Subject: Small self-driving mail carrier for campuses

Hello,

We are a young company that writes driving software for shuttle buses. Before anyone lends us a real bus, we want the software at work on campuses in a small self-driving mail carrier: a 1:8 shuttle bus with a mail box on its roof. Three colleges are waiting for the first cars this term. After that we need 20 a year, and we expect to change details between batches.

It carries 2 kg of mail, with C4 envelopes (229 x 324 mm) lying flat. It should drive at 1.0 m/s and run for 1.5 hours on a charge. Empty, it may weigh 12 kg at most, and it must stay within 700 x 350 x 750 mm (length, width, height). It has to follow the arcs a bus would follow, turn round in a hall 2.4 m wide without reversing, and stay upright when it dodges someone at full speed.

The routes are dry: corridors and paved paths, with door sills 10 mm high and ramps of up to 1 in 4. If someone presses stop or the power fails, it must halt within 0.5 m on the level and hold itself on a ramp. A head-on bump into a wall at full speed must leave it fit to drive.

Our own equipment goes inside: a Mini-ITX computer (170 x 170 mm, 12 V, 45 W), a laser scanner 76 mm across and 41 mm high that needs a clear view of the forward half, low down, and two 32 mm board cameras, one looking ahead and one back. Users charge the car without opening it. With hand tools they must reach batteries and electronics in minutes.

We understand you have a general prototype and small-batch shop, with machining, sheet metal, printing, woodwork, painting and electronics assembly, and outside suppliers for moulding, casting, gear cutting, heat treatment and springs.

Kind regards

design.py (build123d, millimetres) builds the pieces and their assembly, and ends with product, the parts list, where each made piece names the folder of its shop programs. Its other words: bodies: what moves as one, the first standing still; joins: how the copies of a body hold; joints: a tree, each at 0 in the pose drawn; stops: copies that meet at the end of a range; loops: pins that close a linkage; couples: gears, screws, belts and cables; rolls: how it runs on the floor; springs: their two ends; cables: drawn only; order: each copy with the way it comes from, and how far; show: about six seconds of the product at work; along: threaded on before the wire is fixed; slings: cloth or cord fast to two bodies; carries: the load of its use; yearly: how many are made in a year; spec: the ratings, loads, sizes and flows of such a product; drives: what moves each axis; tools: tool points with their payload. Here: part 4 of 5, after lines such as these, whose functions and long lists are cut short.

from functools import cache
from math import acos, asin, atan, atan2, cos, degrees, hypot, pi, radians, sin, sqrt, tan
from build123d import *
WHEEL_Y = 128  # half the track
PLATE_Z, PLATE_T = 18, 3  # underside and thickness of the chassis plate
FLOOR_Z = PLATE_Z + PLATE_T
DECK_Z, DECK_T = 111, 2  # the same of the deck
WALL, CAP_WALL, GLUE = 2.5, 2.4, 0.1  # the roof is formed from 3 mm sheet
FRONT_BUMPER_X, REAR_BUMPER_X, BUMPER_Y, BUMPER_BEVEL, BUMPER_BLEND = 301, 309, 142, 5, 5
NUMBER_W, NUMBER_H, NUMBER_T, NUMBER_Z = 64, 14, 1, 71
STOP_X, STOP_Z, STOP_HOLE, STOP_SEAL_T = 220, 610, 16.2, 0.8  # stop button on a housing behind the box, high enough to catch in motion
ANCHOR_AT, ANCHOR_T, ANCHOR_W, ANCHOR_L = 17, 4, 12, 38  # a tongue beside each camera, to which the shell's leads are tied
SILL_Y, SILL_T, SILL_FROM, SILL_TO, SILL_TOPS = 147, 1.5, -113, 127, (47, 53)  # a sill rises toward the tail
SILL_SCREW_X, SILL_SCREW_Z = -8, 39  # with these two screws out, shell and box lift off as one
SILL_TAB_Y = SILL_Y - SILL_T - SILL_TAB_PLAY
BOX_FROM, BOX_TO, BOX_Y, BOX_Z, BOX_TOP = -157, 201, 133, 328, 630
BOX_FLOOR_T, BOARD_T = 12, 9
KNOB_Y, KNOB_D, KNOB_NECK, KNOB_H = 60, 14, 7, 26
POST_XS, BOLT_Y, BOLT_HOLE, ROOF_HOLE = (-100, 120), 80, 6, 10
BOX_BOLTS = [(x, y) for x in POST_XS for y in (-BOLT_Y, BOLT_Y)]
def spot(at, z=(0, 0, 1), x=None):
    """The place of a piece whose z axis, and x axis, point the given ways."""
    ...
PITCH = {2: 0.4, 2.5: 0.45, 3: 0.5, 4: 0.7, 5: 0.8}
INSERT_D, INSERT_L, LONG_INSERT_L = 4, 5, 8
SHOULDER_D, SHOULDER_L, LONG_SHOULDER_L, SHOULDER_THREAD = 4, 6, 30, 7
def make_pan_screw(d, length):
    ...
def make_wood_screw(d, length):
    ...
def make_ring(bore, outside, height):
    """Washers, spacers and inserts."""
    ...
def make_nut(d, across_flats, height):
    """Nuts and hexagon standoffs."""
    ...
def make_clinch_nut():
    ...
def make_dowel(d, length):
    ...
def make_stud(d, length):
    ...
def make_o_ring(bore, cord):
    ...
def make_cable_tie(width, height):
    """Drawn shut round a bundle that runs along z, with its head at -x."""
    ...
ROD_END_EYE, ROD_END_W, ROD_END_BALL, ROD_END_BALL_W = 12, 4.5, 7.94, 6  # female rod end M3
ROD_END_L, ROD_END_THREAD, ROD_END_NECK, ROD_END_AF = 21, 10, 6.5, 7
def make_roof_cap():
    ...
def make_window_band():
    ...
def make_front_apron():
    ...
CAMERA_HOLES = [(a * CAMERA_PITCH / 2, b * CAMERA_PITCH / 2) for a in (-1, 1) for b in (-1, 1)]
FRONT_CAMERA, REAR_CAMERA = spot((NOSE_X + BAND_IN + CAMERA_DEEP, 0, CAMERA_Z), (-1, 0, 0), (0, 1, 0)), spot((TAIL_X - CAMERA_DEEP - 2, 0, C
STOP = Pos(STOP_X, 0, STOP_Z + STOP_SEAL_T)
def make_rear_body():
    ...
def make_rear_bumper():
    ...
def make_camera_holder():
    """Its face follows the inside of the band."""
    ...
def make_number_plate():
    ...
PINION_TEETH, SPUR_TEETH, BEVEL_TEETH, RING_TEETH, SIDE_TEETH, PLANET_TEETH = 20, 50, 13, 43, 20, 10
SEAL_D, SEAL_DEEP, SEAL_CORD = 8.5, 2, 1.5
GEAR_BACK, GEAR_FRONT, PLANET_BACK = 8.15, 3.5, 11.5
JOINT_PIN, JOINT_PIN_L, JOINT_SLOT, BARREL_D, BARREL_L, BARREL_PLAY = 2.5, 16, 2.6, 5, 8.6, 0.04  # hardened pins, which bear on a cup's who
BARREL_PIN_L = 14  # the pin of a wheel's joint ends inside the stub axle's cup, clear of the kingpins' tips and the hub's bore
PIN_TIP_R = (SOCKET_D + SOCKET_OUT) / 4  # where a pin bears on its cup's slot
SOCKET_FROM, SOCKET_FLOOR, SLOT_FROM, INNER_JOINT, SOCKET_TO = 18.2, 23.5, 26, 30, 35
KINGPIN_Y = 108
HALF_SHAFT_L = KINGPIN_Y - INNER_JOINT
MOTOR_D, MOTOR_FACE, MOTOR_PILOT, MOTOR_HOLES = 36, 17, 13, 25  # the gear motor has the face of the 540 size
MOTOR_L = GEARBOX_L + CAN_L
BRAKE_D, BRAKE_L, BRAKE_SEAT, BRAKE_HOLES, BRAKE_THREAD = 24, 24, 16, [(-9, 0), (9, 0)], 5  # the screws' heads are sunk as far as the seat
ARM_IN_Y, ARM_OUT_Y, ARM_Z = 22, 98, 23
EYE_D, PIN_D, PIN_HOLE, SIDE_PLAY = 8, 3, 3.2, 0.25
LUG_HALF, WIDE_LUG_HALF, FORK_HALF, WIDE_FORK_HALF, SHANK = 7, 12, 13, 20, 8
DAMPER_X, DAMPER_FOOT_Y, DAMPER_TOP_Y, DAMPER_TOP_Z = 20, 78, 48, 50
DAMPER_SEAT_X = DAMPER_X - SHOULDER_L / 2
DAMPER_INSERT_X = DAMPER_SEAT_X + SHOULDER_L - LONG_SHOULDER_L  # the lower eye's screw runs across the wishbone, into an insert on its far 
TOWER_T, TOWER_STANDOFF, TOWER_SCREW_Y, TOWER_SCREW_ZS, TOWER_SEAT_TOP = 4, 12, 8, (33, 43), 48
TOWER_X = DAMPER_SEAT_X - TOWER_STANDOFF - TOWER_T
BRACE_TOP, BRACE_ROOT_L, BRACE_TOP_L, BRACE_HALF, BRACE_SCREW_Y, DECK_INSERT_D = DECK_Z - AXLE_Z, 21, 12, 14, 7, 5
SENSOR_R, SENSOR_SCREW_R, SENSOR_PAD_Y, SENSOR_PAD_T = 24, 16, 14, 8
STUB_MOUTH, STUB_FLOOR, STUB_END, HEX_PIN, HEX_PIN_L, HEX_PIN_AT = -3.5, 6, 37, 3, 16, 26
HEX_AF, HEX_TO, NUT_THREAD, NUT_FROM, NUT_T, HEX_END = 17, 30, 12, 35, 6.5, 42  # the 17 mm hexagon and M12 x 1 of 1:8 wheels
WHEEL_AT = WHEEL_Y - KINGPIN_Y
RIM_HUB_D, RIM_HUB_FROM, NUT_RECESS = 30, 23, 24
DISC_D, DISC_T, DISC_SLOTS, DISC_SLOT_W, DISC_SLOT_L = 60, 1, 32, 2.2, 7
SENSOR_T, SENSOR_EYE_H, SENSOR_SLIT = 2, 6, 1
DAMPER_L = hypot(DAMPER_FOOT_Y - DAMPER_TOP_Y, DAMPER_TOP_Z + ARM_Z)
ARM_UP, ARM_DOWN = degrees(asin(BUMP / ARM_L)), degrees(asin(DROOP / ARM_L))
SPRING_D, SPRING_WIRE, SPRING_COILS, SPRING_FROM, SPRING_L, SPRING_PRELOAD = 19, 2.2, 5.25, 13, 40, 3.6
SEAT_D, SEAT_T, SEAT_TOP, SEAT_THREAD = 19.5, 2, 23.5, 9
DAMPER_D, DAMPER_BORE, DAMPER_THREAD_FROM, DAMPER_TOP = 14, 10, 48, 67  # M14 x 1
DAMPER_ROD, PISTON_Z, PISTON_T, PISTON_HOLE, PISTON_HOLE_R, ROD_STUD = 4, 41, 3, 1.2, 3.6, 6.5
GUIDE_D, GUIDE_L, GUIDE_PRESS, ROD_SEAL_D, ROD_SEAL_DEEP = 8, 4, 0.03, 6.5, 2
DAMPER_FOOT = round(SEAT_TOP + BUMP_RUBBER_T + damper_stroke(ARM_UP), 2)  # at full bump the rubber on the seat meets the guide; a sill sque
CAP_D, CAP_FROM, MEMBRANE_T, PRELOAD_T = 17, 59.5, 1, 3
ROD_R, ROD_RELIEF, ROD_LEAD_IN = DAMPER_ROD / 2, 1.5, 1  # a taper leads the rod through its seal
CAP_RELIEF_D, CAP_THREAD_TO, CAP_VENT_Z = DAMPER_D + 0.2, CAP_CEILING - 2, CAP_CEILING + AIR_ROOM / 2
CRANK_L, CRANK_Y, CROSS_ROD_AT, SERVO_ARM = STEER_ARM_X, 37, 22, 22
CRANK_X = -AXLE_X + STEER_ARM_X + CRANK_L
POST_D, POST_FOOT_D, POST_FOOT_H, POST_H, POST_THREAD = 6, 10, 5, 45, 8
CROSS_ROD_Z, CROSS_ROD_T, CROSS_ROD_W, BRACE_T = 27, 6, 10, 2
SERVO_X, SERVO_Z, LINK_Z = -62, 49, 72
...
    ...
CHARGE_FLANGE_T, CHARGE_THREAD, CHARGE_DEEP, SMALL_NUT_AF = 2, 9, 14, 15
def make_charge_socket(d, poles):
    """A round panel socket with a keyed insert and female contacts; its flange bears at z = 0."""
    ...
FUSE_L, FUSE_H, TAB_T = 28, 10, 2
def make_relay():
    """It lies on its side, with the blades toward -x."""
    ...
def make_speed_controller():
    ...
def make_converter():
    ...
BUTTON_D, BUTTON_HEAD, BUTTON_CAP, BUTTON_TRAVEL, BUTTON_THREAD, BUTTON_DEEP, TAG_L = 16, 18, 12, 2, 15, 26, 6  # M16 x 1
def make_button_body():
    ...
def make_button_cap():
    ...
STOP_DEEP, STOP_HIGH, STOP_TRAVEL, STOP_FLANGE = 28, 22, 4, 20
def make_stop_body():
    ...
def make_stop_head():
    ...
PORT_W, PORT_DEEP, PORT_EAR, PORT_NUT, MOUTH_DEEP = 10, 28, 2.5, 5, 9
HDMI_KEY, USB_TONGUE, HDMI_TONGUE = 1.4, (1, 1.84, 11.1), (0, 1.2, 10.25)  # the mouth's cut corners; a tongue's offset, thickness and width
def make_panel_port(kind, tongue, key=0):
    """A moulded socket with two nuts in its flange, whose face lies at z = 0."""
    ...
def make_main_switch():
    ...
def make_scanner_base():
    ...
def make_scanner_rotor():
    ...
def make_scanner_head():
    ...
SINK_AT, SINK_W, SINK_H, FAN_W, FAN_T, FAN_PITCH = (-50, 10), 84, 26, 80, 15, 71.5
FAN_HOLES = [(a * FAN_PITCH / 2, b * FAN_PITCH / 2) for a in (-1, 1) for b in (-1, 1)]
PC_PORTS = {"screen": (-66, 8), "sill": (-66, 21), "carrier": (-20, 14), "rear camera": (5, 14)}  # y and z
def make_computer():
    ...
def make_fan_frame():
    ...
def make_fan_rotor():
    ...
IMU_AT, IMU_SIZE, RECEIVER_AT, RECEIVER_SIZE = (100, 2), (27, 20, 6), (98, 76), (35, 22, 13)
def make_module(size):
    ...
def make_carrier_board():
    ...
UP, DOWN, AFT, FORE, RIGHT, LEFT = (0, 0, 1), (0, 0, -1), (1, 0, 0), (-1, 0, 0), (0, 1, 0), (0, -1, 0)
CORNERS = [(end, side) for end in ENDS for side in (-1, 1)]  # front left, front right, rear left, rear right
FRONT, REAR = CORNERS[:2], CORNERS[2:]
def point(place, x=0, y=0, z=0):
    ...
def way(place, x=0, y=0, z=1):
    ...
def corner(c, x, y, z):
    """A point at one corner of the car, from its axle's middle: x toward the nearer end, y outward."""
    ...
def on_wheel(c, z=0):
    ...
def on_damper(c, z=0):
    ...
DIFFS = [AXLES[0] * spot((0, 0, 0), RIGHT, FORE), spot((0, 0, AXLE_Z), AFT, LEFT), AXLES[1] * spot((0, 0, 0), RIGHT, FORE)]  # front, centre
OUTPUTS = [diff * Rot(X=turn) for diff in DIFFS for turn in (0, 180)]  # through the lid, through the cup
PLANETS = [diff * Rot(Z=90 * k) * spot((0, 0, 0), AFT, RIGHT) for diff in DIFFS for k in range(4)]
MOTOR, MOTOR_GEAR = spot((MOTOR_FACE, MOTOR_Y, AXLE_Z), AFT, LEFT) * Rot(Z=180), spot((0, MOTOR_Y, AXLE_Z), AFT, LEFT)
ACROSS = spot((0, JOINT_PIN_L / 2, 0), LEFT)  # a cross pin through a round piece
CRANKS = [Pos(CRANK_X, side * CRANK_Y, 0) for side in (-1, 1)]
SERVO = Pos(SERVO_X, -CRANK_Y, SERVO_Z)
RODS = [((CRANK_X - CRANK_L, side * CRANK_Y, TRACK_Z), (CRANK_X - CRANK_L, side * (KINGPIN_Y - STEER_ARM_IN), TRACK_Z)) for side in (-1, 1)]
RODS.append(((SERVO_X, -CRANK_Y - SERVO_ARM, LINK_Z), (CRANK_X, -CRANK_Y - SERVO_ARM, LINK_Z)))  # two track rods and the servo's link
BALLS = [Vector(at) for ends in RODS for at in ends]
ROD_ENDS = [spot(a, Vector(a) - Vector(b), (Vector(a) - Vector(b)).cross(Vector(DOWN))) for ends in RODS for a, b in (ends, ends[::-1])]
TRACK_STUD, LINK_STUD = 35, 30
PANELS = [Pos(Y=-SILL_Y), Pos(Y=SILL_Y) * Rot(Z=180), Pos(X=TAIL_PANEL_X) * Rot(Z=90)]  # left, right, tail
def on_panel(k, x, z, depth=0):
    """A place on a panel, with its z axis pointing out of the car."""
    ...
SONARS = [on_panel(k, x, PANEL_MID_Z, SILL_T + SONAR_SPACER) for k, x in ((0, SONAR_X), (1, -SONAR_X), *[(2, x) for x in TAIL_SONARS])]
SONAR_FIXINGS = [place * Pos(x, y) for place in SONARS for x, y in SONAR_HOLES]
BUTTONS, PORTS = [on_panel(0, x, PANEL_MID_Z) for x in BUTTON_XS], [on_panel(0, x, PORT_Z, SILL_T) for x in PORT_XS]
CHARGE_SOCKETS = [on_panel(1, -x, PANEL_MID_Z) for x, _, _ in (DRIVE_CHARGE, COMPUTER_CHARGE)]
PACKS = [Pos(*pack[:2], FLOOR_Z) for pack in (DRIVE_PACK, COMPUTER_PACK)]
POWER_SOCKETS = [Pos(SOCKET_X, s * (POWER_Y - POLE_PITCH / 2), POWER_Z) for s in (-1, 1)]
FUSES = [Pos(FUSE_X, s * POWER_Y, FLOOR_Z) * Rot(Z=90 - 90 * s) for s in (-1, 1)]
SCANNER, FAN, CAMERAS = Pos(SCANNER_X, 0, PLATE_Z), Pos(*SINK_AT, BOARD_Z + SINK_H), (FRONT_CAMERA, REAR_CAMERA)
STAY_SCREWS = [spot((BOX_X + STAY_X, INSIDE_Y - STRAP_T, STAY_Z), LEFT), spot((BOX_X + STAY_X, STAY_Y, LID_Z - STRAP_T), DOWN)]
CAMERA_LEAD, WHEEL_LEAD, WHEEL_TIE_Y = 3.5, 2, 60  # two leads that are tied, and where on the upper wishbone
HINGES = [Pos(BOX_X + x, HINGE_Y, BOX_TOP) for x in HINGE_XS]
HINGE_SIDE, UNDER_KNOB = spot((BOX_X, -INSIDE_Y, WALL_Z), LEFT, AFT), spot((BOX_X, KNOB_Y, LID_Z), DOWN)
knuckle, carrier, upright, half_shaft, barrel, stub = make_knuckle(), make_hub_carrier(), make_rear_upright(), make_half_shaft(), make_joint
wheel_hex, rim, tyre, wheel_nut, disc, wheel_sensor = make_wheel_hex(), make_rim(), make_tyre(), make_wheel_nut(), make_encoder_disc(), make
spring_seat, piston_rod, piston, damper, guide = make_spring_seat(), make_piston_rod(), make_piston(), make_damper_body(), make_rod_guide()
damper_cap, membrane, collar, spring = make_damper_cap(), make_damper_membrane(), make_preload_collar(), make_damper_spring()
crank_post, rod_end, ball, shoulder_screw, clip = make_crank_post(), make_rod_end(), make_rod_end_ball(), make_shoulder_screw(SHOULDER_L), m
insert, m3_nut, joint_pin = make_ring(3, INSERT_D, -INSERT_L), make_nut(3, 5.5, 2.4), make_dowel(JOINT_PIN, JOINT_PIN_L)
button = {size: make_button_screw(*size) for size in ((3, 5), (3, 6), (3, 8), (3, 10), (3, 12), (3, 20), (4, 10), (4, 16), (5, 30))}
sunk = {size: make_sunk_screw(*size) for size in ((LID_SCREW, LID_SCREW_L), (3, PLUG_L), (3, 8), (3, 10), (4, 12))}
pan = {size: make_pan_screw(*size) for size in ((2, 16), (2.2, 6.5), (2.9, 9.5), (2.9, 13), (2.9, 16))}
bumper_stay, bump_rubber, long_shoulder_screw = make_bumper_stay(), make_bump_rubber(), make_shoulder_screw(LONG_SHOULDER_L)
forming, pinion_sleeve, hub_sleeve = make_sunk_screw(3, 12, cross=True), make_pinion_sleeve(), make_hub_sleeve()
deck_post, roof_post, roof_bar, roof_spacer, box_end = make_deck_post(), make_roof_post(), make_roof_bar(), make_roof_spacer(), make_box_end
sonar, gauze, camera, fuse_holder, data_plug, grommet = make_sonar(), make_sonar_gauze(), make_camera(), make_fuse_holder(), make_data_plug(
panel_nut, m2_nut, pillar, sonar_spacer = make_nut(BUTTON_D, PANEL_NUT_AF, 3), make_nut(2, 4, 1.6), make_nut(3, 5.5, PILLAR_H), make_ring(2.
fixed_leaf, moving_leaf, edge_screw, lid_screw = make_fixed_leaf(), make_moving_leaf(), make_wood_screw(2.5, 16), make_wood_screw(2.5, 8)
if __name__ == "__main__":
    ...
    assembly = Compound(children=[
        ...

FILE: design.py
        *[on_wheel(c, -HALF_SHAFT_L) * half_shaft for c in CORNERS],  # Half shaft
        *[on_wheel(c, -HALF_SHAFT_L) * ACROSS * joint_pin for c in CORNERS],  # Half shaft pin
        *[on_wheel(c) * spot((0, 0, 0), AFT, RIGHT) * barrel for c in CORNERS],  # Joint barrel
        *[on_wheel(c) * spot((0, BARREL_PIN_L / 2, 0), LEFT) * make_dowel(JOINT_PIN, BARREL_PIN_L) for c in CORNERS],  # Joint pin
        *[on_wheel(c) * wheel_hex for c in CORNERS],  # Wheel hex
        *[on_wheel(c) * spot((0, HEX_PIN_L / 2, HEX_PIN_AT), LEFT) * make_dowel(HEX_PIN, HEX_PIN_L) for c in CORNERS],  # Hex pin
        *[on_wheel(c) * rim for c in CORNERS],  # Rim
        *[on_wheel(c, WHEEL_AT) * tyre for c in CORNERS],  # Tyre
        *[on_wheel(c, NUT_FROM) * wheel_nut for c in CORNERS],  # Wheel nut
        *[on_wheel(c, RIM_HUB_FROM - DISC_T) * disc for c in REAR],  # Encoder disc
        *[spot(corner(c, -SENSOR_SCREW_R, KINGPIN_Y + SENSOR_PAD_Y, 0), (0, c[1], 0), FORE) * wheel_sensor for c in REAR],  # Wheel sensor
        *[spot(corner(c, -SENSOR_SCREW_R, KINGPIN_Y + SENSOR_PAD_Y + SENSOR_T, 0), (0, c[1], 0)) * pan[2.9, 9.5] for c in REAR],  # Wheel sensor screw
        *[spot(corner(c, -WHEEL_LEAD / 2, WHEEL_TIE_Y, ARM_Z), RIGHT, AFT) * make_cable_tie(SHANK + WHEEL_LEAD, EYE_D) for c in REAR],  # Wheel lead tie
        *[on_damper(c) * spring_seat for c in CORNERS],  # Spring seat
        *[on_damper(c, SEAT_TOP) * bump_rubber for c in CORNERS],  # Bump rubber
        *[on_damper(c) * piston_rod for c in CORNERS],  # Piston rod
        *[on_damper(c, PISTON_Z) * piston for c in CORNERS],  # Piston
        *[on_damper(c, PISTON_Z + PISTON_T) * m3_nut for c in CORNERS],  # Piston nut
        *[on_damper(c) * damper for c in CORNERS],  # Damper body
        *[on_damper(c, DAMPER_FOOT) * guide for c in CORNERS],  # Rod guide
        *[on_damper(c, DAMPER_FOOT + GUIDE_L + ROD_SEAL_DEEP / 2) * make_o_ring(DAMPER_ROD, SEAL_CORD) for c in CORNERS],  # Rod seal
        *[on_damper(c) * damper_cap for c in CORNERS],  # Damper cap
        *[on_damper(c, DAMPER_TOP) * membrane for c in CORNERS],  # Damper membrane
        *[on_damper(c, SPRING_FROM + SPRING_L + z) * collar for c in CORNERS for z in (0, PRELOAD_T)],  # Preload collar
        *[on_damper(c, SPRING_FROM) * spring for c in CORNERS],  # Damper spring
        *[spot(corner(c, DAMPER_INSERT_X, DAMPER_FOOT_Y, -ARM_Z), (c[0], 0, 0)) * make_ring(3, INSERT_D, -LONG_INSERT_L) for c in CORNERS],  # Damper insert
        *[spot(corner(c, DAMPER_INSERT_X, DAMPER_FOOT_Y, -ARM_Z), (c[0], 0, 0)) * long_shoulder_screw for c in CORNERS],  # Damper foot screw
        *[spot(corner(c, DAMPER_SEAT_X, DAMPER_TOP_Y, DAMPER_TOP_Z), (c[0], 0, 0)) * shoulder_screw for c in CORNERS],  # Damper screw
        *[spot(corner(c, TOWER_X + TOWER_T, DAMPER_TOP_Y, DAMPER_TOP_Z), (c[0], 0, 0)) * make_nut(3, 5.5, TOWER_STANDOFF) for c in CORNERS],  # Damper standoff
        *[spot(corner(c, TOWER_X, DAMPER_TOP_Y, DAMPER_TOP_Z), (-c[0], 0, 0)) * button[3, 8] for c in CORNERS],  # Damper standoff screw
        *[place * Pos(Z=FLOOR_Z) * crank_post for place in CRANKS],  # Crank post
        *[place * spot((0, 0, PLATE_Z), DOWN) * sunk[3, 10] for place in CRANKS],  # Crank post screw
        CRANKS[0] * make_servo_crank(),  # Servo crank-1
        CRANKS[1] * make_idler_crank(),  # Idler crank-1
        Pos(CRANK_X, 0, FLOOR_Z + POST_H) * make_crank_brace(),  # Crank brace-1
        *[place * Pos(Z=FLOOR_Z + POST_H + BRACE_T) * button[3, 8] for place in CRANKS],  # Crank brace screw
        Pos(CRANK_X - CROSS_ROD_AT, 0, CROSS_ROD_Z) * make_cross_rod(),  # Cross rod-1
        *[place * Pos(-CROSS_ROD_AT, 0, CROSS_ROD_Z + CROSS_ROD_T) * shoulder_screw for place in CRANKS],  # Cross rod screw
        *[place * rod_end for place in ROD_ENDS],  # Rod end
        *[place * spot((0, 0, -ROD_END_L), DOWN, AFT) * m3_nut for place in ROD_ENDS],  # Rod lock nut
        *[Pos(at) * ball for at in BALLS],  # Rod end ball
        *[Pos(at) * Pos(Z=ROD_END_BALL_W / 2) * button[3, 12] for at in BALLS],  # Ball screw
        *[Pos(at) * Pos(Z=-ROD_END_BALL_W / 2) * insert for at in (*BALLS[:4], BALLS[5])],  # Ball insert
        *[spot((Vector(a) + Vector(b)) / 2, Vector(b) - Vector(a)) * Pos(Z=TRACK_STUD / 2) * make_stud(3, TRACK_STUD) for a, b in RODS[:2]],  # Track rod
        spot((SERVO_X - LINK_L / 2 + LINK_STUD / 2, -CRANK_Y - SERVO_ARM, LINK_Z), AFT) * make_stud(3, LINK_STUD),  # Servo link-1
        Pos(SERVO_X, -CRANK_Y, FLOOR_Z) * make_servo_mount(),  # Servo mount-1
        *[spot((SERVO_X + x, y - CRANK_Y, PLATE_Z), DOWN) * forming for x, y in SERVO_FEET],  # Servo mount screw
        SERVO * make_servo_case(),  # Servo case-1
        SERVO * make_servo_output(),  # Servo output-1
        *[SERVO * Pos(x, y, SERVO_EAR_T) * pan[2.9, 13] for x, y in SERVO_HOLES],  # Servo screw
        SERVO * make_servo_saver(),  # Servo saver-1
        SERVO * Pos(Z=HORN_TOP) * button[3, 8],  # Servo saver screw-1
        Pos(Z=SCANNER_PLATE_Z) * make_scanner_plate(),  # Scanner plate-1
        Pos(Z=PLATE_Z) * make_under_lip(),  # Under-lip-1
        *[spot((COWL_BOSS_X, y, SCANNER_PLATE_Z), DOWN) * forming for y in COWL_BOSS_YS],  # Under-lip screw
        SCANNER * make_scanner_base(),  # Scanner base-1
        SCANNER * make_scanner_rotor(),  # Scanner rotor-1
        SCANNER * make_scanner_head(),  # Scanner head-1
        *[SCANNER * spot((x, y, -PLATE_T), DOWN) * sunk[3, 8] for x, y in SCANNER_HOLES],  # Scanner screw
        PANELS[0] * make_left_sill(),  # Left sill-1
        PANELS[1] * make_right_sill(),  # Right sill-1
        PANELS[2] * make_tail_panel(),  # Tail panel-1
        *[Pos(x, y, FLOOR_Z) * button[3, 6] for x, y in PANEL_FEET],  # Panel screw
        *[spot((x, y, PANEL_Z), DOWN) * make_clinch_nut() for x, y in PANEL_FEET],  # Panel nut
        *[place * sonar for place in SONARS],  # Ultrasonic sensor
        *[place * Pos(s * SONAR_CANS / 2, 0, SONAR_SPACER + SILL_T - 2.5) * gauze for place in SONARS for s in (-1, 1)],  # Ultrasonic gauze
        *[place * sonar_spacer for place in SONAR_FIXINGS],  # Ultrasonic spacer
        *[place * Pos(Z=SONAR_SPACER + SILL_T) * pan[2, 16] for place in SONAR_FIXINGS],  # Ultrasonic screw
        *[place * spot((0, 0, -PCB_T), DOWN, AFT) * m2_nut for place in SONAR_FIXINGS],  # Ultrasonic nut
        *[place * make_button_body() for place in BUTTONS],  # Button body
        *[place * make_button_cap() for place in BUTTONS],  # Button cap
        *[place * spot((0, 0, -SILL_T), DOWN, AFT) * panel_nut for place in BUTTONS],  # Button nut
        PORTS[0] * make_panel_port(USB_PORT, USB_TONGUE),  # USB socket-1
        PORTS[1] * make_panel_port(HDMI_PORT, HDMI_TONGUE, HDMI_KEY),  # HDMI socket-1
        *[place * Pos(0, s * pitch / 2, SILL_T) * button[3, 6] for place, (_, pitch, _) in zip(PORTS, PORT_KINDS) for s in (-1, 1)],  # Socket screw
        on_panel(1, -SWITCH_X, PANEL_MID_Z) * make_main_switch(),  # Main switch-1
        CHARGE_SOCKETS[0] * make_charge_socket(*DRIVE_CHARGE[1:]),  # Drive charge socket-1
        CHARGE_SOCKETS[1] * make_charge_socket(*COMPUTER_CHARGE[1:]),  # Computer charge socket-1
        CHARGE_SOCKETS[0] * spot((0, 0, -SILL_T), DOWN, AFT) * make_nut(DRIVE_CHARGE[1], SMALL_NUT_AF, 3),  # Drive charge nut-1
        CHARGE_SOCKETS[1] * spot((0, 0, -SILL_T), DOWN, AFT) * panel_nut,  # Computer charge nut-1
        PACKS[0] * make_drive_tray(),  # Drive tray-1
        PACKS[1] * make_computer_tray(),  # Computer tray-1
        *[spot((x, y, PLATE_Z), DOWN) * forming for x, y in TRAY_FEET],  # Tray screw
        PACKS[0] * Pos(Z=TRAY_FLOOR) * make_pack(DRIVE_PACK),  # Drive pack-1
        PACKS[1] * Pos(Z=TRAY_FLOOR) * make_pack(COMPUTER_PACK),  # Computer pack-1
        *[PACKS[0] * Pos(X=x) * make_strap(DRIVE_PACK) for x in strap_places(DRIVE_PACK)],  # Drive pack strap
        *[PACKS[1] * Pos(X=x) * make_strap(COMPUTER_PACK) for x in strap_places(COMPUTER_PACK)],  # Computer pack strap
        *[place * make_power_socket() for place in POWER_SOCKETS],  # Power socket
        *[place * make_power_plug() for place in POWER_SOCKETS],  # Power plug
        FUSES[0] * fuse_holder,  # Drive fuse-1
        FUSES[1] * fuse_holder,  # Computer fuse-1
        Pos(RELAY_X, -POWER_Y, FLOOR_Z) * make_relay(),  # Relay-1
        Pos(*CONTROLLER_AT, FLOOR_Z) * make_speed_controller(),  # Speed controller-1
        Pos(*CONVERTER_AT, FLOOR_Z) * make_converter(),  # Converter-1
        *[Pos(x, y, FLOOR_Z + TAB_T) * button[3, 5] for x, y in POWER_SCREWS],  # Tab screw
        *[Pos(x, y, FLOOR_Z) * deck_post for x, y in POSTS],  # Deck post
        *[spot((x, y, PLATE_Z), DOWN) * sunk[4, 12] for x, y in POSTS],  # Deck post screw
        Pos(Z=DECK_Z) * make_deck(),  # Deck-1
        *[Pos(x, y, DECK_TOP) * button[4, 10] for x, y in (*POSTS[4:], *DECK_BRACED)],  # Deck screw
        *[Pos(x, y, DECK_Z) * make_ring(4, DECK_INSERT_D, -LONG_INSERT_L) for x, y in DECK_BRACED],  # Deck insert
        *[Pos(x, y, DECK_Z) * grommet for x, y in GROMMETS],  # Grommet
        *[Pos(x, y, DECK_TOP) * pillar for x, y in PILLARS],  # Board pillar
        *[spot((x, y, DECK_Z), DOWN) * button[3, 5] for x, y in PILLARS],  # Pillar screw
        *[Pos(x, y, BOARD_Z + PCB_T) * button[3, 5] for x, y in PILLARS],  # Board screw
        Pos(Z=BOARD_Z) * make_computer(),  # Computer-1
        *[Pos(PC_X + 1, y, BOARD_Z + z) * data_plug for y, z in PC_PORTS.values()],  # Data plug
        FAN * make_fan_frame(),  # Fan frame-1
        FAN * make_fan_rotor(),  # Fan rotor-1
        *[FAN * Pos(x, y, FAN_T) * button[3, 20] for x, y in FAN_HOLES],  # Fan screw
        Pos(CARRIER_X, 0, BOARD_Z) * make_carrier_board(),  # Carrier board-1
        Pos(*IMU_AT, DECK_TOP) * make_module(IMU_SIZE),  # Inertial sensor-1
        Pos(*RECEIVER_AT, DECK_TOP) * make_module(RECEIVER_SIZE),  # Radio receiver-1
        *[Pos(x, y, DECK_Z + DECK_T / 2 + 10) * make_stud(4, 20) for x, y in POSTS[:4]],  # Post stud
        *[Pos(x, y, DECK_TOP) * roof_post for x, y in POSTS[:4]],  # Roof post
        *[Pos(x, 0, BAR_Z) * roof_bar for x in POST_XS],  # Roof bar
        Location() * make_front_apron(),  # Front apron-1
        Location() * make_rear_body(),  # Rear body-1
        Location() * make_rear_bumper(),  # Rear bumper-1
        Location() * make_window_band(),  # Window band-1
        Location() * make_roof_cap(),  # Roof cap-1
        spot((-FRONT_BUMPER_X, 0, NUMBER_Z), FORE, LEFT) * make_number_plate(),  # Number plate-1
        FRONT_CAMERA * make_camera_holder(),  # Camera holder-1
        *[place * camera for place in CAMERAS],  # Camera
        *[place * spot((x, y, -PCB_T), DOWN) * pan[2.2, 6.5] for place in CAMERAS for x, y in CAMERA_HOLES],  # Camera screw
        *[place * Pos(ANCHOR_AT + (ANCHOR_T - CAMERA_LEAD) / 2, 0, 4 - ANCHOR_L) * make_cable_tie(ANCHOR_T + CAMERA_LEAD, ANCHOR_W) for place in CAMERAS],  # Camera lead tie
        STOP * make_stop_body(),  # Stop button body-1
        STOP * make_stop_head(),  # Stop button head-1
        STOP * make_ring(BUTTON_D, STOP_FLANGE, -STOP_SEAL_T),  # Stop button seal-1

        STOP * spot((0, 0, -STOP_SEAL_T - WALL), DOWN) * panel_nut,  # Stop button nut-1
        Location() * make_stop_housing(),  # Stop housing-1
        *[spot((BOX_TO - BOARD_T + END_RECESS_DEEP, y, z), FORE) * pan[2.9, 13] for y, z in STOP_SCREWS],  # Stop housing screw
        *[spot((SILL_SCREW_X, s * SILL_TAB_Y, SILL_SCREW_Z), (0, s, 0)) * insert for s in (-1, 1)],  # Sill insert
        *[spot((SILL_SCREW_X, s * SILL_Y, SILL_SCREW_Z), (0, s, 0)) * button[3, 8] for s in (-1, 1)],  # Sill screw
        *[Pos(x, y, BAR_Z + BAR_T) * roof_spacer for x, y in BOX_BOLTS],  # Roof spacer
        Pos(Z=RISER_Z) * make_riser(),  # Riser-1
        Pos(BOX_X, 0, BOX_Z) * make_box_floor(),  # Box floor-1
        HINGE_SIDE * make_hinge_side(),  # Hinge side-1
        HINGE_SIDE * make_lid_ledge(),  # Lid ledge-1
        *[HINGE_SIDE * Pos(x, y, BOARD_T) * make_wood_screw(LEDGE_SCREW, 16) for x, y in LEDGE_HOLES],  # Ledge screw
        spot((BOX_X, INSIDE_Y, WALL_Z), RIGHT, FORE) * make_far_side(),  # Far side-1
        spot((BOX_FROM, 0, WALL_Z), AFT, RIGHT) * box_end,  # Box end-1
        spot((BOX_TO, 0, WALL_Z), FORE, LEFT) * make_tail_end(),  # Tail end-1
        *[Pos(x, y, WALL_Z - RECESS_DEEP) * make_ring(5.3, 15, 1) for x, y in BOX_BOLTS],  # Box washer
        *[Pos(x, y, WALL_Z - RECESS_DEEP + 1) * button[5, 30] for x, y in BOX_BOLTS],  # Box bolt
        Pos(BOX_X, 0, LID_Z) * make_lid(),  # Lid-1
        *[place * fixed_leaf for place in HINGES],  # Hinge fixed leaf
        *[place * moving_leaf for place in HINGES],  # Hinge moving leaf
        *[place * Pos(x, -FIXED_HOLE, LEAF_T) * edge_screw for place in HINGES for x in LEAF_HOLES],  # Hinge screw
        *[place * Pos(x, MOVING_HOLE, LEAF_T) * lid_screw for place in HINGES for x in LEAF_HOLES],  # Lid screw
        Pos(X=BOX_X + STAY_X) * make_lid_strap(),  # Lid strap-1
        *[place * make_ring(4.3, 9, STAY_WASHER_T) for place in STAY_SCREWS],  # Strap washer
        STAY_SCREWS[0] * Pos(Z=STAY_WASHER_T) * make_nut(4, 7, 3.2),  # Strap nut-1
        spot((BOX_X + STAY_X, BOX_Y, STAY_Z), RIGHT) * button[4, 16],  # Strap bolt-1
        STAY_SCREWS[1] * Pos(Z=STAY_WASHER_T) * make_pan_screw(STAY_SCREW, 9.5),  # Strap screw-1
        Pos(BOX_X, KNOB_Y, BOX_TOP) * make_lid_knob(),  # Lid knob-1
        UNDER_KNOB * make_ring(4.3, 9, STAY_WASHER_T),  # Knob washer-1
        UNDER_KNOB * Pos(Z=STAY_WASHER_T) * button[4, 16],  # Knob screw-1
    ])


# ================================================================ product
def n(name, *numbers):
    """The names of some copies of a piece."""
    return [f"{name}-{k}" for k in numbers]


def run(name, k, count):
    """The k-th run of count copies."""
    return n(name, *range(count * (k - 1) + 1, count * k + 1))


def each(k, *names):
    """The k-th copy of several pieces."""
    return [f"{name}-{k}" for name in names]


def thread(male, d, pitch, start, end):
    return {"male": male, "d": d, "pitch": pitch, "from": list(start), "to": list(end)}


def made(name, material, finish, **more):
    return {name: {"folder": name.lower().replace(" ", "_").replace("-", "_"), "material": material, "finish": finish, **more}}


def standard(size, *names, **more):
    return {name: {"bought": size, **more} for name in names}


def unit(name, sold_as, material, finish, grams, *threads, **more):
    return {name: {"bought": sold_as, "material": material, "finish": finish, "grams": grams, **({"threads": list(threads)} if threads else {}), **more}}


def put(copies, direction=None, travel=30, **more):
    step = {"put": [copies] if isinstance(copies, str) else list(copies), **more}
    return {**step, "from": list(direction), "travel": travel} if direction else step


def group(name, *steps):
    return {"group": name, "steps": list(steps)}


def hinge(name, on, at, axis, span=None, moves=None, **more):
    return {"name": name, "type": "hinge", "on": on, "moves": moves or name, "at": list(at), "axis": list(axis), **({"range": sorted(span)} if span else {}), **more}


ALU, SHEET_ALU, STEEL, STAINLESS = "aluminium 6061-T6", "aluminium 5052-H32", "alloy steel 42CrMo4", "stainless steel 303"  # the 42CrMo4 is bought tempered to 30 HRC
ACETAL, NYLON, BRASS, CASE_STEEL = "acetal (POM)", "PA12", "brass C360", "case-hardening steel 16MnCr5"
BLACK, ANODISED = "black plastic", "black anodised aluminium"
SERVO_NAME = "digital steering servo 40 x 20, metal gears, 6 V 2.5 A, 2 N m"
MOTOR_NAME = "sensored brushless gear motor 36 mm, 1300 KV, 7.4 V 100 W, with a 5:1 planetary stage and a rear shaft end for a brake"
SCANNER_NAME, SONAR_NAME = "laser scanner 76 x 41 on its own brushless motor, 12 m, 10 Hz, USB 5 V 2.5 W", "ultrasonic range sensor HC-SR04, 5 V 15 mA"
BUTTON_NAME, STOP_NAME = "stainless push button M16, normally open, 24 V 3 A", "latching mushroom stop switch M16, normally closed, 24 V 3 A"
FAN_NAME, HINGE_NAME = "processor fan 80 x 15, 12 V 1.5 W", "steel flap hinge 40 long with unequal leaves"
SHELL, BOX = "black paint", "#46474a paint"
ROD_END_NAME = "steel ball link M3 with a 3 mm bore, 2.4 kN"
CORNER_NAMES, DIFF_NAMES = ("front left", "front right", "rear left", "rear right"), ("front", "centre", "rear")
OUTPUT_NAMES = ("front left output", "front right output", "centre rear output", "centre front output", "rear right output", "rear left output")
CORNER_OUTPUTS = (1, 2, 6, 5)

pieces = {
    **made("Chassis plate", ALU, ANODISED), **made("Differential cup", ALU, ANODISED), **made("Differential gasket", "rubber NBR", "black rubber"),
    **made("Spur gear", ACETAL, "white plastic"), **made("Motor pinion", STEEL, "blackened steel"), **made("Output cup", CASE_STEEL, "blackened steel"),
    **made("Drive cup", CASE_STEEL, "blackened steel"), **made("Centre shaft", STEEL, "blackened steel"), **made("Half shaft", STEEL, "blackened steel"),
    **made("Joint barrel", STEEL, "steel"), **made("Stub axle", STEEL, "blackened steel"),
    **made("Pinion sleeve", STAINLESS, "stainless steel"), **made("Hub sleeve", STAINLESS, "stainless steel"),
    **made("Motor mount", ALU, "aluminium"), **made("Bearing block", ALU, "aluminium"), **made("Gear cover", NYLON, BLACK),
    **made("Lower housing", NYLON, BLACK), **made("Upper housing", NYLON, BLACK), **made("Damper tower", ALU, ANODISED),
    **made("Lower wishbone", NYLON, BLACK), **made("Upper wishbone", NYLON, BLACK), **made("Hub carrier", NYLON, BLACK),
    **made("Knuckle", NYLON, BLACK), **made("Rear upright", NYLON, BLACK), **made("Rim", NYLON, BLACK),
    **made("Long hinge pin", STAINLESS, "stainless steel"), **made("Short hinge pin", STAINLESS, "stainless steel"),
    **made("Wheel hex", ALU, "aluminium", threads=[thread(True, NUT_THREAD, 1, (0, 0, HEX_TO + 3), (0, 0, HEX_END))]),
    **made("Wheel nut", ALU, "aluminium", threads=[thread(False, NUT_THREAD, 1, (0, 0, 0), (0, 0, NUT_T))]),
    **made("Encoder disc", "stainless steel 304", "stainless steel"),
    **made("Spring seat", ALU, "aluminium", threads=[thread(False, 3, PITCH[3], (0, 0, SEAT_TOP), (0, 0, SEAT_TOP - SEAT_THREAD))]),
    **made("Piston rod", STAINLESS, "stainless steel", threads=[thread(True, 3, PITCH[3], (0, 0, SEAT_TOP - ROD_RELIEF), (0, 0, SEAT_TOP - ROD_STUD - 1)),
                                                                            thread(True, 3, PITCH[3], (0, 0, PISTON_Z + 2), (0, 0, PISTON_Z + ROD_STUD))]),
    **made("Piston", ACETAL, "white plastic"), **made("Rod guide", BRASS, "brass"), **made("Damper membrane", "rubber NBR", "black rubber"),
    **made("Damper body", ALU, "aluminium", threads=[thread(True, DAMPER_D, 1, (0, 0, DAMPER_THREAD_FROM), (0, 0, DAMPER_TOP))]),
    **made("Damper cap", ALU, "aluminium", threads=[thread(False, DAMPER_D, 1, (0, 0, CAP_FROM), (0, 0, CAP_THREAD_TO))]),
    **made("Preload collar", ALU, "aluminium", threads=[thread(False, DAMPER_D, 1, (0, 0, 0), (0, 0, PRELOAD_T))]),
    **made("Bump rubber", "rubber NBR", "black rubber"), **made("Bumper stay", NYLON, BLACK), **made("Front foam", "foam", "black foam"), **made("Rear foam", "foam", "black foam"),
    **made("Damper spring", "spring steel", "steel"), **made("Crank post", STAINLESS, "stainless steel"),
    **made("Servo crank", NYLON, BLACK), **made("Idler crank", NYLON, BLACK), **made("Servo mount", NYLON, BLACK),
    **made("Cross rod", ALU, "aluminium"), **made("Crank brace", ALU, "aluminium"),
    **unit("Ring gear", "bevel ring gear module 1, 43 teeth, with journal, for 1:8 differentials", "hardened steel", "steel", 51),
    **unit("Bevel pinion", "bevel pinion module 1, 13 teeth, on an 8 mm shaft", "hardened steel", "blackened steel", 16),
    **unit("Side gear", "bevel gear module 1, 20 teeth, bore 6", "hardened steel", "steel", 7),
    **unit("Planet gear", "bevel gear module 1, 10 teeth, bore 3", "hardened steel", "steel", 1.6),
    **unit("Tyre", "low-profile 1:8 road tyre 100 x 40 with firm insert", "rubber", "black rubber", 60),
    **unit("Motor stator", MOTOR_NAME, "aluminium", "black anodised aluminium", 245,
           *[thread(False, 3, PITCH[3], (0, s * MOTOR_HOLES / 2, 0), (0, s * MOTOR_HOLES / 2, 6)) for s in (1, -1)],
           *[thread(False, 2, PITCH[2], (x, y, MOTOR_L), (x, y, MOTOR_L - BRAKE_THREAD)) for x, y in BRAKE_HOLES]),
    **unit("Motor rotor", MOTOR_NAME, "steel", "steel", 30),
    **unit("Motor brake", "spring-applied brake 24 x 24, 0.08 N m, coil 12 V 5 W", "steel", "blackened steel", 70), **standard("ISO7045 M2x20", "Brake screw"),
    **unit("Servo case", SERVO_NAME, "pa6, glass-filled", BLACK, 58),
    **unit("Servo output", SERVO_NAME, "brass", "brass", 2, thread(False, 3, PITCH[3], (0, 0, SERVO_SPLINE_TOP), (0, 0, SERVO_SPLINE_TOP - 5))),
    **unit("Servo saver", "servo saver horn, 25 teeth, 22 mm arm", "pa6, glass-filled", BLACK, 6,
           thread(False, 3, PITCH[3], (0, -SERVO_ARM, HORN_TOP), (0, -SERVO_ARM, HORN_TOP - 4.5))),  # hub, spring and arm are drawn as one
    **unit("Rod end", ROD_END_NAME, "zinc steel", "zinc steel", 4.5, thread(False, 3, PITCH[3], (0, 0, -ROD_END_L), (0, 0, ROD_END_THREAD - ROD_END_L))),
    **unit("Rod end ball", ROD_END_NAME, "bearing steel", "chrome", 1.5),
    **unit("Wheel sensor", "two-channel infrared reflex encoder board, quadrature, 5 V 30 mA", "FR4", "green plastic", 2),
    **unit("Damper standoff", "brass pillar 12 long, tapped M3 through, 5.5 across flats", "brass", "brass", 2.1, thread(False, 3, PITCH[3], (0, 0, 0), (0, 0, TOWER_STANDOFF))),
    **standard("shoulder screw 4 x 6, M3, 12.9", "Kingpin", "Damper screw", "Cross rod screw", material="alloy steel 12.9", finish="blackened steel", grams=1.7,
               threads=[thread(True, 3, PITCH[3], (0, 0, -1.5), (0, 0, -SHOULDER_THREAD))]),
    **standard("shoulder screw 4 x 30, M3, 12.9", "Damper foot screw", material="alloy steel 12.9", finish="blackened steel", grams=4.1,
               threads=[thread(True, 3, PITCH[3], (0, 0, -1.5), (0, 0, -SHOULDER_THREAD))]),
    **standard("countersunk thread-forming screw 3 x 12 for plastics", "Axle screw", "Servo mount screw", "Under-lip screw", "Tray screw", material="zinc steel",
               finish="zinc steel", grams=0.7, threads=[thread(True, 3, -1.3, (0, 0, -2), (0, 0, -12))]),
    **standard("BEARING 6800", "Differential bearing inner", "Differential bearing outer"),
    **standard("BEARING 688", "Pinion bearing inner", "Pinion bearing outer", "Hub bearing inner", "Hub bearing outer"),
    **standard("ORING 6x1.5", "Output seal"), **standard("ORING 4x1.5", "Rod seal"), **standard("DIN6799 2.3", "Long pin clip", "Short pin clip"),
    **standard("ISO2338 3x32", "Long cross pin"), **standard("ISO2338 3x14", "Short cross pin"), **standard("ISO2338 2x10", "Drive pin"),
    **standard("ISO2338 3x16", "Hex pin"), **standard("ISO2338 3x10", "Housing dowel"),
    **standard("hardened dowel pin 2.5 m6 x 16, steel, ISO 8734", "Centre shaft pin", "Half shaft pin", material="hardened steel, 60 HRC", finish="ground steel", grams=0.6),
    **standard("hardened dowel pin 2.5 m6 x 14, steel, ISO 8734", "Joint pin", material="hardened steel, 60 HRC", finish="ground steel", grams=0.54),
    **standard("ISO10642 M3x5", "Oil plug"), **standard("ISO4026 M3x4", "Pinion grub screw"), **standard("ISO4026 M4x4", "Cup grub screw"),
    **standard("ISO4032 M3", "Piston nut", "Rod lock nut"),
    **standard("ISO10642 M2.5x8", "Differential screw"), **standard("ISO10642 M3x8", "Motor screw"), **standard("ISO10642 M3x10", "Block screw", "Crank post screw"),
    **standard("ISO7380 M3x10", "Cover screw"), **standard("ISO7380 M3x8", "Damper standoff screw", "Crank brace screw", "Servo saver screw"),
    **standard("ISO7380 M3x12", "Ball screw"),
    **standard("TAPPING 2.9x16", "Housing screw", "Bumper stay screw"), **standard("TAPPING 2.9x13", "Tower screw", "Servo screw", "Stop housing screw"), **standard("TAPPING 2.9x9.5", "Wheel sensor screw"),
    **standard("INSERT M3x5", "Kingpin insert", "Ball insert", "Sill insert"), **standard("INSERT M3x8", "Damper insert"), **standard("INSERT M4x8", "Deck insert"),
    **unit("Differential shim", "three shim rings 16 x 19 x 0.1", "spring steel", "steel", 0.2),  # drawn as one
    **standard("ROD M3x35", "Track rod"), **standard("ROD M3x30", "Servo link"),
    **made("Scanner plate", ALU, ANODISED), **made("Under-lip", NYLON, SHELL), **made("Left sill", SHEET_ALU, SHELL), **made("Right sill", SHEET_ALU, SHELL),
    **made("Tail panel", SHEET_ALU, SHELL), **made("Drive tray", NYLON, BLACK), **made("Computer tray", NYLON, BLACK), **made("Deck", ALU, "aluminium"),
    **made("Deck post", ALU, "aluminium"), **made("Roof post", ALU, "aluminium"), **made("Roof bar", ALU, "aluminium"), **made("Roof spacer", ALU, ANODISED),
    **made("Riser", ALU, "aluminium"), **made("Carrier board", "FR4", "green plastic"),
    **made("Front apron", NYLON, SHELL), **made("Rear body", NYLON, SHELL), **made("Rear bumper", NYLON, SHELL), **made("Roof cap", "ABS", SHELL),
    **made("Window band", "ABS", "#4b4d4e plastic"), **made("Number plate", "ABS", "white plastic"), **made("Camera holder", NYLON, BLACK),
    **made("Box floor", "plywood", BOX), **made("Hinge side", "plywood", BOX), **made("Far side", "plywood", BOX), **made("Box end", "plywood", BOX),
    **made("Lid", "plywood", BOX), **made("Lid ledge", "plywood", BOX), **made("Tail end", "plywood", BOX), **made("Stop housing", NYLON, BOX),
    **unit("Hinge fixed leaf", HINGE_NAME, "mild steel", "blackened steel", 5.5), **unit("Hinge moving leaf", HINGE_NAME, "mild steel", "blackened steel", 5),
    **unit("Scanner base", SCANNER_NAME, "ABS", BLACK, 110, *[thread(False, 3, PITCH[3], (x, y, 0), (x, y, 6)) for x, y in SCANNER_HOLES]),
    **unit("Scanner rotor", SCANNER_NAME, "steel", "steel", 25), **unit("Scanner head", SCANNER_NAME, "ABS", BLACK, 55),
    **unit("Ultrasonic sensor", SONAR_NAME, "FR4", "aluminium", 8), **unit("Ultrasonic gauze", SONAR_NAME, "steel", BLACK, 0.2),
    **unit("Ultrasonic spacer", "nylon spacer 4 x 10 for M2", "PA6", BLACK, 0.1),
    **unit("Button body", BUTTON_NAME, "stainless steel 304", "stainless steel", 14, thread(True, BUTTON_D, 1, (0, 0, 0), (0, 0, -BUTTON_THREAD))),
    **unit("Button cap", BUTTON_NAME, "stainless steel 304", "stainless steel", 2),
    **unit("Stop button body", STOP_NAME, "PA6", "yellow plastic", 10, thread(True, BUTTON_D, 1, (0, 0, 0), (0, 0, -10))),
    **unit("Stop button head", STOP_NAME, "PA6", "red plastic", 6),
    **standard("flat seal 16 x 20 x 1 for a panel button", "Stop button seal", material="rubber NBR", finish="black rubber", grams=0.2),
    **standard("panel nut M16 x 1, 19 across flats", "Button nut", "Stop button nut", "Computer charge nut", material="brass", finish="nickel", grams=2.8,
               threads=[thread(False, BUTTON_D, 1, (0, 0, 0), (0, 0, 3))]),
    **{name: unit(name, sold_as, "PVC", finish, 12, *[thread(False, 3, PITCH[3], (0, s * pitch / 2, 0), (0, s * pitch / 2, -PORT_NUT)) for s in (-1, 1)])[name]
       for name, sold_as, finish, pitch in (("USB socket", "USB 3 panel socket, type A, with a raised nose, 5 V 0.9 A", "blue plastic", USB_PORT[1]),
                                            ("HDMI socket", "HDMI panel socket, type A, with a raised nose", BLACK, HDMI_PORT[1]))},
    **unit("Main switch", "snap-in rocker switch 21 x 15, 24 V 10 A", "PA6", BLACK, 4),
    **unit("Drive pack", "lithium polymer pack 2S, 7.4 V 5 Ah, with protection board, thermistor and fused charge plug", "lithium polymer", "dark grey plastic", 290),
    **unit("Computer pack", "lithium polymer pack 6S, 22.2 V 5 Ah, with protection board, thermistor and fused charge plug", "lithium polymer", "dark grey plastic", 750),
    **unit("Drive pack strap", "hook-and-loop strap 20 x 200", "fabric", BLACK, 4, flexible=True),
    **unit("Computer pack strap", "hook-and-loop strap 20 x 260", "fabric", BLACK, 5, flexible=True),
    **unit("Power socket", "XT60 socket, keyed, 60 A", "PA6", BLACK, 4), **unit("Power plug", "XT60 plug, keyed, 60 A", "PA6", BLACK, 3),
    **unit("Drive charge socket", "round panel socket M12 x 1, 4 poles, female, keyed, 5 A", "zinc", "nickel", 6, thread(True, DRIVE_CHARGE[1], 1, (0, 0, 0), (0, 0, -CHARGE_THREAD))),
    **unit("Computer charge socket", "round panel socket M16 x 1, 8 poles, female, keyed, 5 A", "zinc", "nickel", 10,
           thread(True, COMPUTER_CHARGE[1], 1, (0, 0, 0), (0, 0, -CHARGE_THREAD))),
    **unit("Drive charge nut", "panel nut M12 x 1, 15 across flats", "brass", "nickel", 2, thread(False, DRIVE_CHARGE[1], 1, (0, 0, 0), (0, 0, 3))),
    **standard("cable tie 2.5 x 100, nylon, 80 N", "Wheel lead tie", "Camera lead tie", material="pa66", finish=BLACK, grams=0.3, flexible=True),
    **unit("Lid strap", "polypropylene webbing 20 x 1.5, cut and pierced hot", "fabric", BLACK, 7), **standard("ISO7089 M4", "Strap washer", "Knob washer"),
    **standard("TAPPING 3.5x9.5", "Strap screw"), **standard("ISO7380 M4x16", "Strap bolt", "Knob screw"), **standard("ISO4032 M4", "Strap nut"),
    **unit("Lid knob", "conical cabinet knob 14 x 26, M4", "zinc", "chrome", 10, thread(False, 4, PITCH[4], (0, 0, 0), (0, 0, KNOB_THREAD))),
    **unit("Drive fuse", "in-line holder with blade fuse 30 A", "PVC", BLACK, 12), **unit("Computer fuse", "in-line holder with blade fuse 7.5 A", "PVC", BLACK, 12),
    **unit("Relay", "automotive relay, normally open, 40 A, coil 12 V 1.8 W", "PBT", BLACK, 32),
    **unit("Speed controller", "sensored brushless speed controller 7.4 V 60 A, limits set to 22 A and 8700 rpm, with a 6 V 3 A servo supply", "aluminium", "blue plastic", 45),
    **unit("Converter", "step-down converter 22.2 V to 12 V, 6 A", "aluminium", "aluminium", 55),
    **unit("Computer", "Mini-ITX computer 12 V 45 W, with memory, drive and heat sink", "FR4", "dark green plastic", 480,
           *[thread(False, 3, PITCH[3], (SINK_AT[0] + x, SINK_AT[1] + y, SINK_H), (SINK_AT[0] + x, SINK_AT[1] + y, SINK_H - 8)) for x, y in FAN_HOLES]),
    **unit("Fan frame", FAN_NAME, "PBT", BLACK, 30), **unit("Fan rotor", FAN_NAME, "PBT", "dark grey plastic", 20),
    **unit("Data plug", "moulded plug of a USB or HDMI lead", "PVC", BLACK, 5),
    **unit("Camera", "wide-angle board camera 32 x 32, USB 5 V 1 W", "FR4", BLACK, 14),
    **unit("Inertial sensor", "nine-axis inertial sensor module, I2C, 5 V 15 mA", "FR4", "blue plastic", 3),
    **unit("Radio receiver", "radio control receiver 2.4 GHz with all channels on one wire (PPM), 5 V 30 mA", "ABS", BLACK, 8),
    **unit("Grommet", "open rubber cable bush 20 x 15, for 2 mm sheet", "rubber", "black rubber", 2),
    **unit("Board pillar", "brass pillar 8 long, tapped M3 through, 5.5 across flats", "brass", "brass", 1.4, thread(False, 3, PITCH[3], (0, 0, 0), (0, 0, PILLAR_H))),
    **unit("Box washer", "wide washer 5.3 x 15 x 1", "mild steel", "zinc steel", 1.2),
    **standard("ISO10642 M3x8", "Scanner screw"), **standard("ISO10642 M4x12", "Deck post screw"), **standard("ROD M4x20", "Post stud"),
    **standard("CLINCH M3", "Panel nut"), **standard("ISO7380 M3x5", "Tab screw", "Pillar screw", "Board screw"),
    **standard("ISO7380 M3x6", "Panel screw", "Socket screw", finish="zinc steel"), **standard("ISO7380 M3x20", "Fan screw"),
    **standard("ISO7380 M4x10", "Deck screw"), **standard("ISO7380 M5x30", "Box bolt"), **standard("ISO7045 M2x16", "Ultrasonic screw", finish="zinc steel"),
    **standard("ISO4032 M2", "Ultrasonic nut"),
    **standard("TAPPING 2.2x6.5", "Camera screw"), **standard("ISO7380 M3x8", "Sill screw", finish="zinc steel"),
    **standard("WOOD 2.5x16", "Hinge screw"), **standard("WOOD 2.5x8", "Lid screw"), **standard("WOOD 3x16", "Ledge screw", finish="blackened steel"),
}
bodies, joins, joints, loops, couples, stops, springs, order = {"frame": ["Chassis plate-1"]}, [], [], [], [], [], [], []

# Motor and differentials
bodies["motor"] = each(1, "Motor rotor", "Motor pinion", "Pinion grub screw")
joints.append(hinge("motor", "frame", point(MOTOR_GEAR), AFT))
for k, (name, place, lid) in enumerate(zip(DIFF_NAMES, DIFFS, ("Ring gear-1", "Spur gear-1", "Ring gear-2")), 1):
    case, outputs = f"{name} differential", (2 * k - 1, 2 * k)
    bodies[case] = [lid, *each(k, "Differential cup", "Differential gasket", "Oil plug", "Long cross pin"), *run("Differential screw", k, 4),
                    *run("Short cross pin", k, 2), *run("Output seal", k, 2), *run("Differential bearing inner", k, 2)]
    joints.append(hinge(case, "frame", point(place), AFT if name == "centre" else RIGHT))
    joins += [[pin, f"Differential cup-{k}", "press"] for pin in (f"Long cross pin-{k}", *run("Short cross pin", k, 2))]
    joins += [[screw, f"Differential cup-{k}", "glue"] for screw in (f"Oil plug-{k}", *run("Differential screw", k, 4))]
    halves = []
    for i, holder in zip(outputs, (lid, f"Differential cup-{k}")):
        bodies[OUTPUT_NAMES[i - 1]] = each(i, "Output cup", "Side gear", "Drive pin")
        joints.append(hinge(OUTPUT_NAMES[i - 1], case, point(place), way(place)))
        joins.append([f"Differential bearing inner-{i}", holder, "press"])
        out, back = way(OUTPUTS[i - 1]), way(OUTPUTS[i - 1], z=-1)
        halves.append([put(holder), put(f"@differential bearing {i}", out, 8), put(f"Output seal-{i}", back, 22), put(f"Output cup-{i}", out, 18),
                       put(f"Drive pin-{i}", way(place, 1, 0, 0), 24) if holder != lid else put(f"Drive pin-{i}", path=[way(place, 9, 0, 0), way(OUTPUTS[i - 1], 0, 0, -10)]),
                       put(f"Side gear-{i}", back, 20)])
        order.append(group(f"differential bearing {i}", put(each(i, "Differential bearing inner", "Differential bearing outer"))))
    for i in range(4 * k - 3, 4 * k + 1):
        planet_name = f"{name} planet {i - 4 * k + 4}"
        bodies[planet_name] = [f"Planet gear-{i}"]
        joints.append(hinge(planet_name, case, point(PLANETS[i - 1], z=PLANET_BACK - 2), way(PLANETS[i - 1])))
        couples.append({"follows": planet_name, "drive": OUTPUT_NAMES[outputs[0] - 1], "ratio": -SIDE_TEETH / PLANET_TEETH,
                        "between": [f"Planet gear-{i}", f"Side gear-{outputs[0]}"]})
    couples.append({"follows": OUTPUT_NAMES[outputs[1] - 1], "drive": f"{name} planet 1", "ratio": PLANET_TEETH / SIDE_TEETH,
                    "between": [f"Side gear-{outputs[1]}", f"Planet gear-{4 * k - 3}"]})
    order += [group(f"{name} lid", *halves[0]),
              group(case, *halves[1], put(run("Planet gear", k, 4), way(place), 16), put(f"Long cross pin-{k}", way(place, 1, 0, 0), 34),
                    put(f"Short cross pin-{2 * k - 1}", way(place, 0, 1, 0), 16), put(f"Short cross pin-{2 * k}", way(place, 0, -1, 0), 16),
                    put(f"Differential gasket-{k}", way(place), 5), put(f"@{name} lid", way(place), 10), put(run("Differential screw", k, 4), way(place), 14),
                    put(f"Oil plug-{k}", way(place, 1, 0, 0), 6))]
couples.append({"follows": "centre differential", "drive": "motor", "ratio": -PINION_TEETH / SPUR_TEETH, "between": ["Spur gear-1", "Motor pinion-1"]})
joins += [["Pinion grub screw-1", "Motor pinion-1", "glue"], ["Differential bearing outer-3", "Motor mount-1", "press"],
          ["Differential bearing outer-4", "Bearing block-1", "press"]]
order += [group("motor", put(each(1, "Motor stator", "Motor rotor")), put("Motor brake-1", AFT, 10), put(run("Brake screw", 1, 2), AFT, 30)),
          group("centre drive", put("@centre differential"), put("Motor mount-1", AFT, 25), put("Bearing block-1", FORE, 25), put("@motor", AFT, 25),
                put(run("Motor screw", 1, 2), FORE, 10), put("Motor pinion-1", FORE, 40), put("Pinion grub screw-1", UP, 6), put("Gear cover-1", UP, 62),
                put(run("Cover screw", 1, 4), UP, 12))]

# Hubs, wishbones and dampers
for k, (name, c) in enumerate(zip(CORNER_NAMES, CORNERS), 1):
    end, side = c
    out, inward, outer_end, along = (0, side, 0), (0, -side, 0), (end, 0, 0), way(on_damper(c))
    lower, upper, carrier_name, wheel = (f"{name} {part}" for part in ("wishbone", "upper wishbone", "carrier", "wheel"))
    hub = f"Knuckle-{k}" if c in FRONT else f"Rear upright-{k - 2}"
    hub_body, pins, clips = f"{name} knuckle" if c in FRONT else carrier_name, run("Short hinge pin", k, 3), run("Short pin clip", k, 6)
    bodies[lower] = [*each(k, "Lower wishbone", "Long hinge pin", "Damper insert", "Damper foot screw"), *run("Long pin clip", k, 2), pins[2], *clips[4:]]
    bodies[upper] = [f"Upper wishbone-{k}", *pins[:2], *clips[:4]]
    bodies[hub_body] = [hub, *run("Hub bearing outer", k, 2)]
    bodies[wheel] = [*each(k, "Stub axle", "Hub sleeve", "Wheel hex", "Hex pin", "Rim", "Tyre", "Wheel nut"), *run("Hub bearing inner", k, 2)]
    bodies[f"{name} joint"], bodies[f"{name} half shaft"] = each(k, "Joint barrel", "Joint pin"), each(k, "Half shaft", "Half shaft pin")
    bodies[f"{name} damper"] = each(k, "Damper body", "Rod guide", "Rod seal", "Damper cap", "Damper membrane", "Damper spring") + run("Preload collar", k, 2)
    bodies[f"{name} piston"] = each(k, "Spring seat", "Bump rubber", "Piston rod", "Piston", "Piston nut")
    lift, centre = (side, 0, 0), corner(c, 0, KINGPIN_Y, 0)
    joints += [hinge(lower, "frame", corner(c, 0, ARM_IN_Y, -ARM_Z), lift, (-ARM_DOWN, ARM_UP), lifted=True),  # in use the wheel stays down and the body moves
               hinge(carrier_name, lower, corner(c, 0, ARM_OUT_Y, -ARM_Z), lift), hinge(upper, "frame", corner(c, 0, ARM_IN_Y, ARM_Z), lift)]
    if c in FRONT:
        bodies[carrier_name] = [f"Hub carrier-{k}"]
        bodies[hub_body] += [*run("Kingpin insert", k, 2), *run("Kingpin", k, 2), *each(2 * k, "Rod end ball", "Ball screw", "Ball insert")]
        joints.append(hinge(hub_body, carrier_name, centre, UP))
        joins += [[copy, hub, "press"] for copy in (*run("Kingpin insert", k, 2), f"Ball insert-{2 * k}")]
        before = [put(f"Kingpin insert-{2 * k - 1}", UP, 6), put(f"Kingpin insert-{2 * k}", DOWN, 6), put(f"Ball insert-{2 * k}", UP, 6)]
        after = [put(f"Hub carrier-{k}", path=[[-3 * end, 0, 0], [0, -95 * side, 0]]),  # over the half shaft's inner ball
                 put(f"Kingpin-{2 * k - 1}", UP, 16), put(f"Kingpin-{2 * k}", DOWN, 16)]
    else:
        bodies[hub_body] += each(k - 2, "Wheel sensor", "Wheel sensor screw")
        bodies[wheel].append(f"Encoder disc-{k - 2}")
        bodies[upper].append(f"Wheel lead tie-{k - 2}")
        joins += [[f"Encoder disc-{k - 2}", f"Rim-{k}", "glue"], [f"Wheel lead tie-{k - 2}", f"Upper wishbone-{k}", "tie"]]
        before, after = [put(f"Wheel sensor-{k - 2}", out, 10), put(f"Wheel sensor screw-{k - 2}", out, 12)], []
    joints += [hinge(wheel, hub_body, corner(c, 0, WHEEL_Y - 6, 0), RIGHT),
               hinge(f"{name} joint", wheel, centre, UP), hinge(f"{name} half shaft", f"{name} joint", centre, AFT),
               hinge(f"{name} damper", "frame", point(on_damper(c, DAMPER_L)), lift),
               {"name": f"{name} piston", "type": "slide", "on": f"{name} damper", "moves": f"{name} piston", "at": point(on_damper(c, DAMPER_FOOT + 2)), "axis": along}]
    loops += [{"between": [upper, carrier_name], "at": corner(c, 0, ARM_OUT_Y, ARM_Z), "axis": lift},
              {"between": [f"{name} piston", lower], "at": point(on_damper(c)), "axis": lift},
              *[{"between": [OUTPUT_NAMES[CORNER_OUTPUTS[k - 1] - 1], f"{name} half shaft"], "type": "slot", "at": corner(c, 0, INNER_JOINT, s * PIN_TIP_R), "axis": UP,
                 "along": out} for s in (1, -1)]]
    stops += [{"joint": lower, "at": ARM_UP, "between": each(k, "Bump rubber", "Rod guide")}, {"joint": lower, "at": -ARM_DOWN, "between": each(k, "Piston", "Damper body")}]
    springs.append({"copy": f"Damper spring-{k}", "from": [f"{name} piston", point(on_damper(c, SPRING_FROM))],
                    "to": [f"{name} damper", point(on_damper(c, SPRING_FROM + SPRING_L))]})
    joins += [*[[ring, hub, "press"] for ring in run("Hub bearing outer", k, 2)], *[[ring, f"Stub axle-{k}", "press"] for ring in run("Hub bearing inner", k, 2)],
              [*each(k, "Joint pin", "Joint barrel"), "press"], [*each(k, "Half shaft pin", "Half shaft"), "press"], [*each(k, "Hex pin", "Wheel hex"), "press"],
              [*each(k, "Tyre", "Rim"), "glue"], [*each(k, "Wheel nut", "Wheel hex"), "glue"],
              [*each(k, "Rod guide", "Damper body"), "press"], [*each(k, "Damper insert", "Lower wishbone"), "press"]]
    back = [-v for v in along]
    order += [*[group(f"hub bearing {i}", put(each(i, "Hub bearing inner", "Hub bearing outer"))) for i in (2 * k - 1, 2 * k)],
              group(f"{name} stub", put(f"Stub axle-{k}"), put(f"@hub bearing {2 * k - 1}", out, 31), put(f"Hub sleeve-{k}", out, 26)),  # pressed by the inner ring
              group(f"{name} shaft", put(f"Half shaft-{k}"), put(f"Joint barrel-{k}", AFT, 12), put(f"@{name} stub", out, 12),
                    put(each(k, "Joint pin", "Half shaft pin"), UP, 18)),
              group(f"{name} hub", put(hub), *before, put(f"@{name} shaft", inward, 55), put(f"@hub bearing {2 * k}", out, 24),  # by both rings, with the stub's mouth on a slotted anvil
                    put(f"Wheel hex-{k}", out, 20), put(f"Hex pin-{k}", UP, 18), *after),
              group(f"{name} piston", put(f"Piston rod-{k}"), put(f"Piston-{k}", along, 8), put(f"Piston nut-{k}", along, 6)),
              group(f"{name} cap", put(f"Damper cap-{k}"), put(f"Damper membrane-{k}", back, 10)),
              group(f"{name} damper", put(f"Damper body-{k}"), put(f"Rod seal-{k}", back, 8), put(f"Rod guide-{k}", back, 6), put(f"@{name} piston", along, 52),
                    put(f"Bump rubber-{k}", back, 12), put(f"Spring seat-{k}", back, 16),  # tightened against the piston's nut, which a socket holds in the open body
                    put(f"Damper spring-{k}", along, 56), *[put(collar, along, 16) for collar in run("Preload collar", k, 2)], put(f"@{name} cap", along, 10)),
              group(f"{name} wishbone", put(f"Lower wishbone-{k}"), put(f"Damper insert-{k}", (-end, 0, 0), 9)),
              group(wheel, put(f"Rim-{k}"), put(f"Tyre-{k}", inward, 42), *([put(f"Encoder disc-{k - 2}", inward, 30)] if c in REAR else []))]
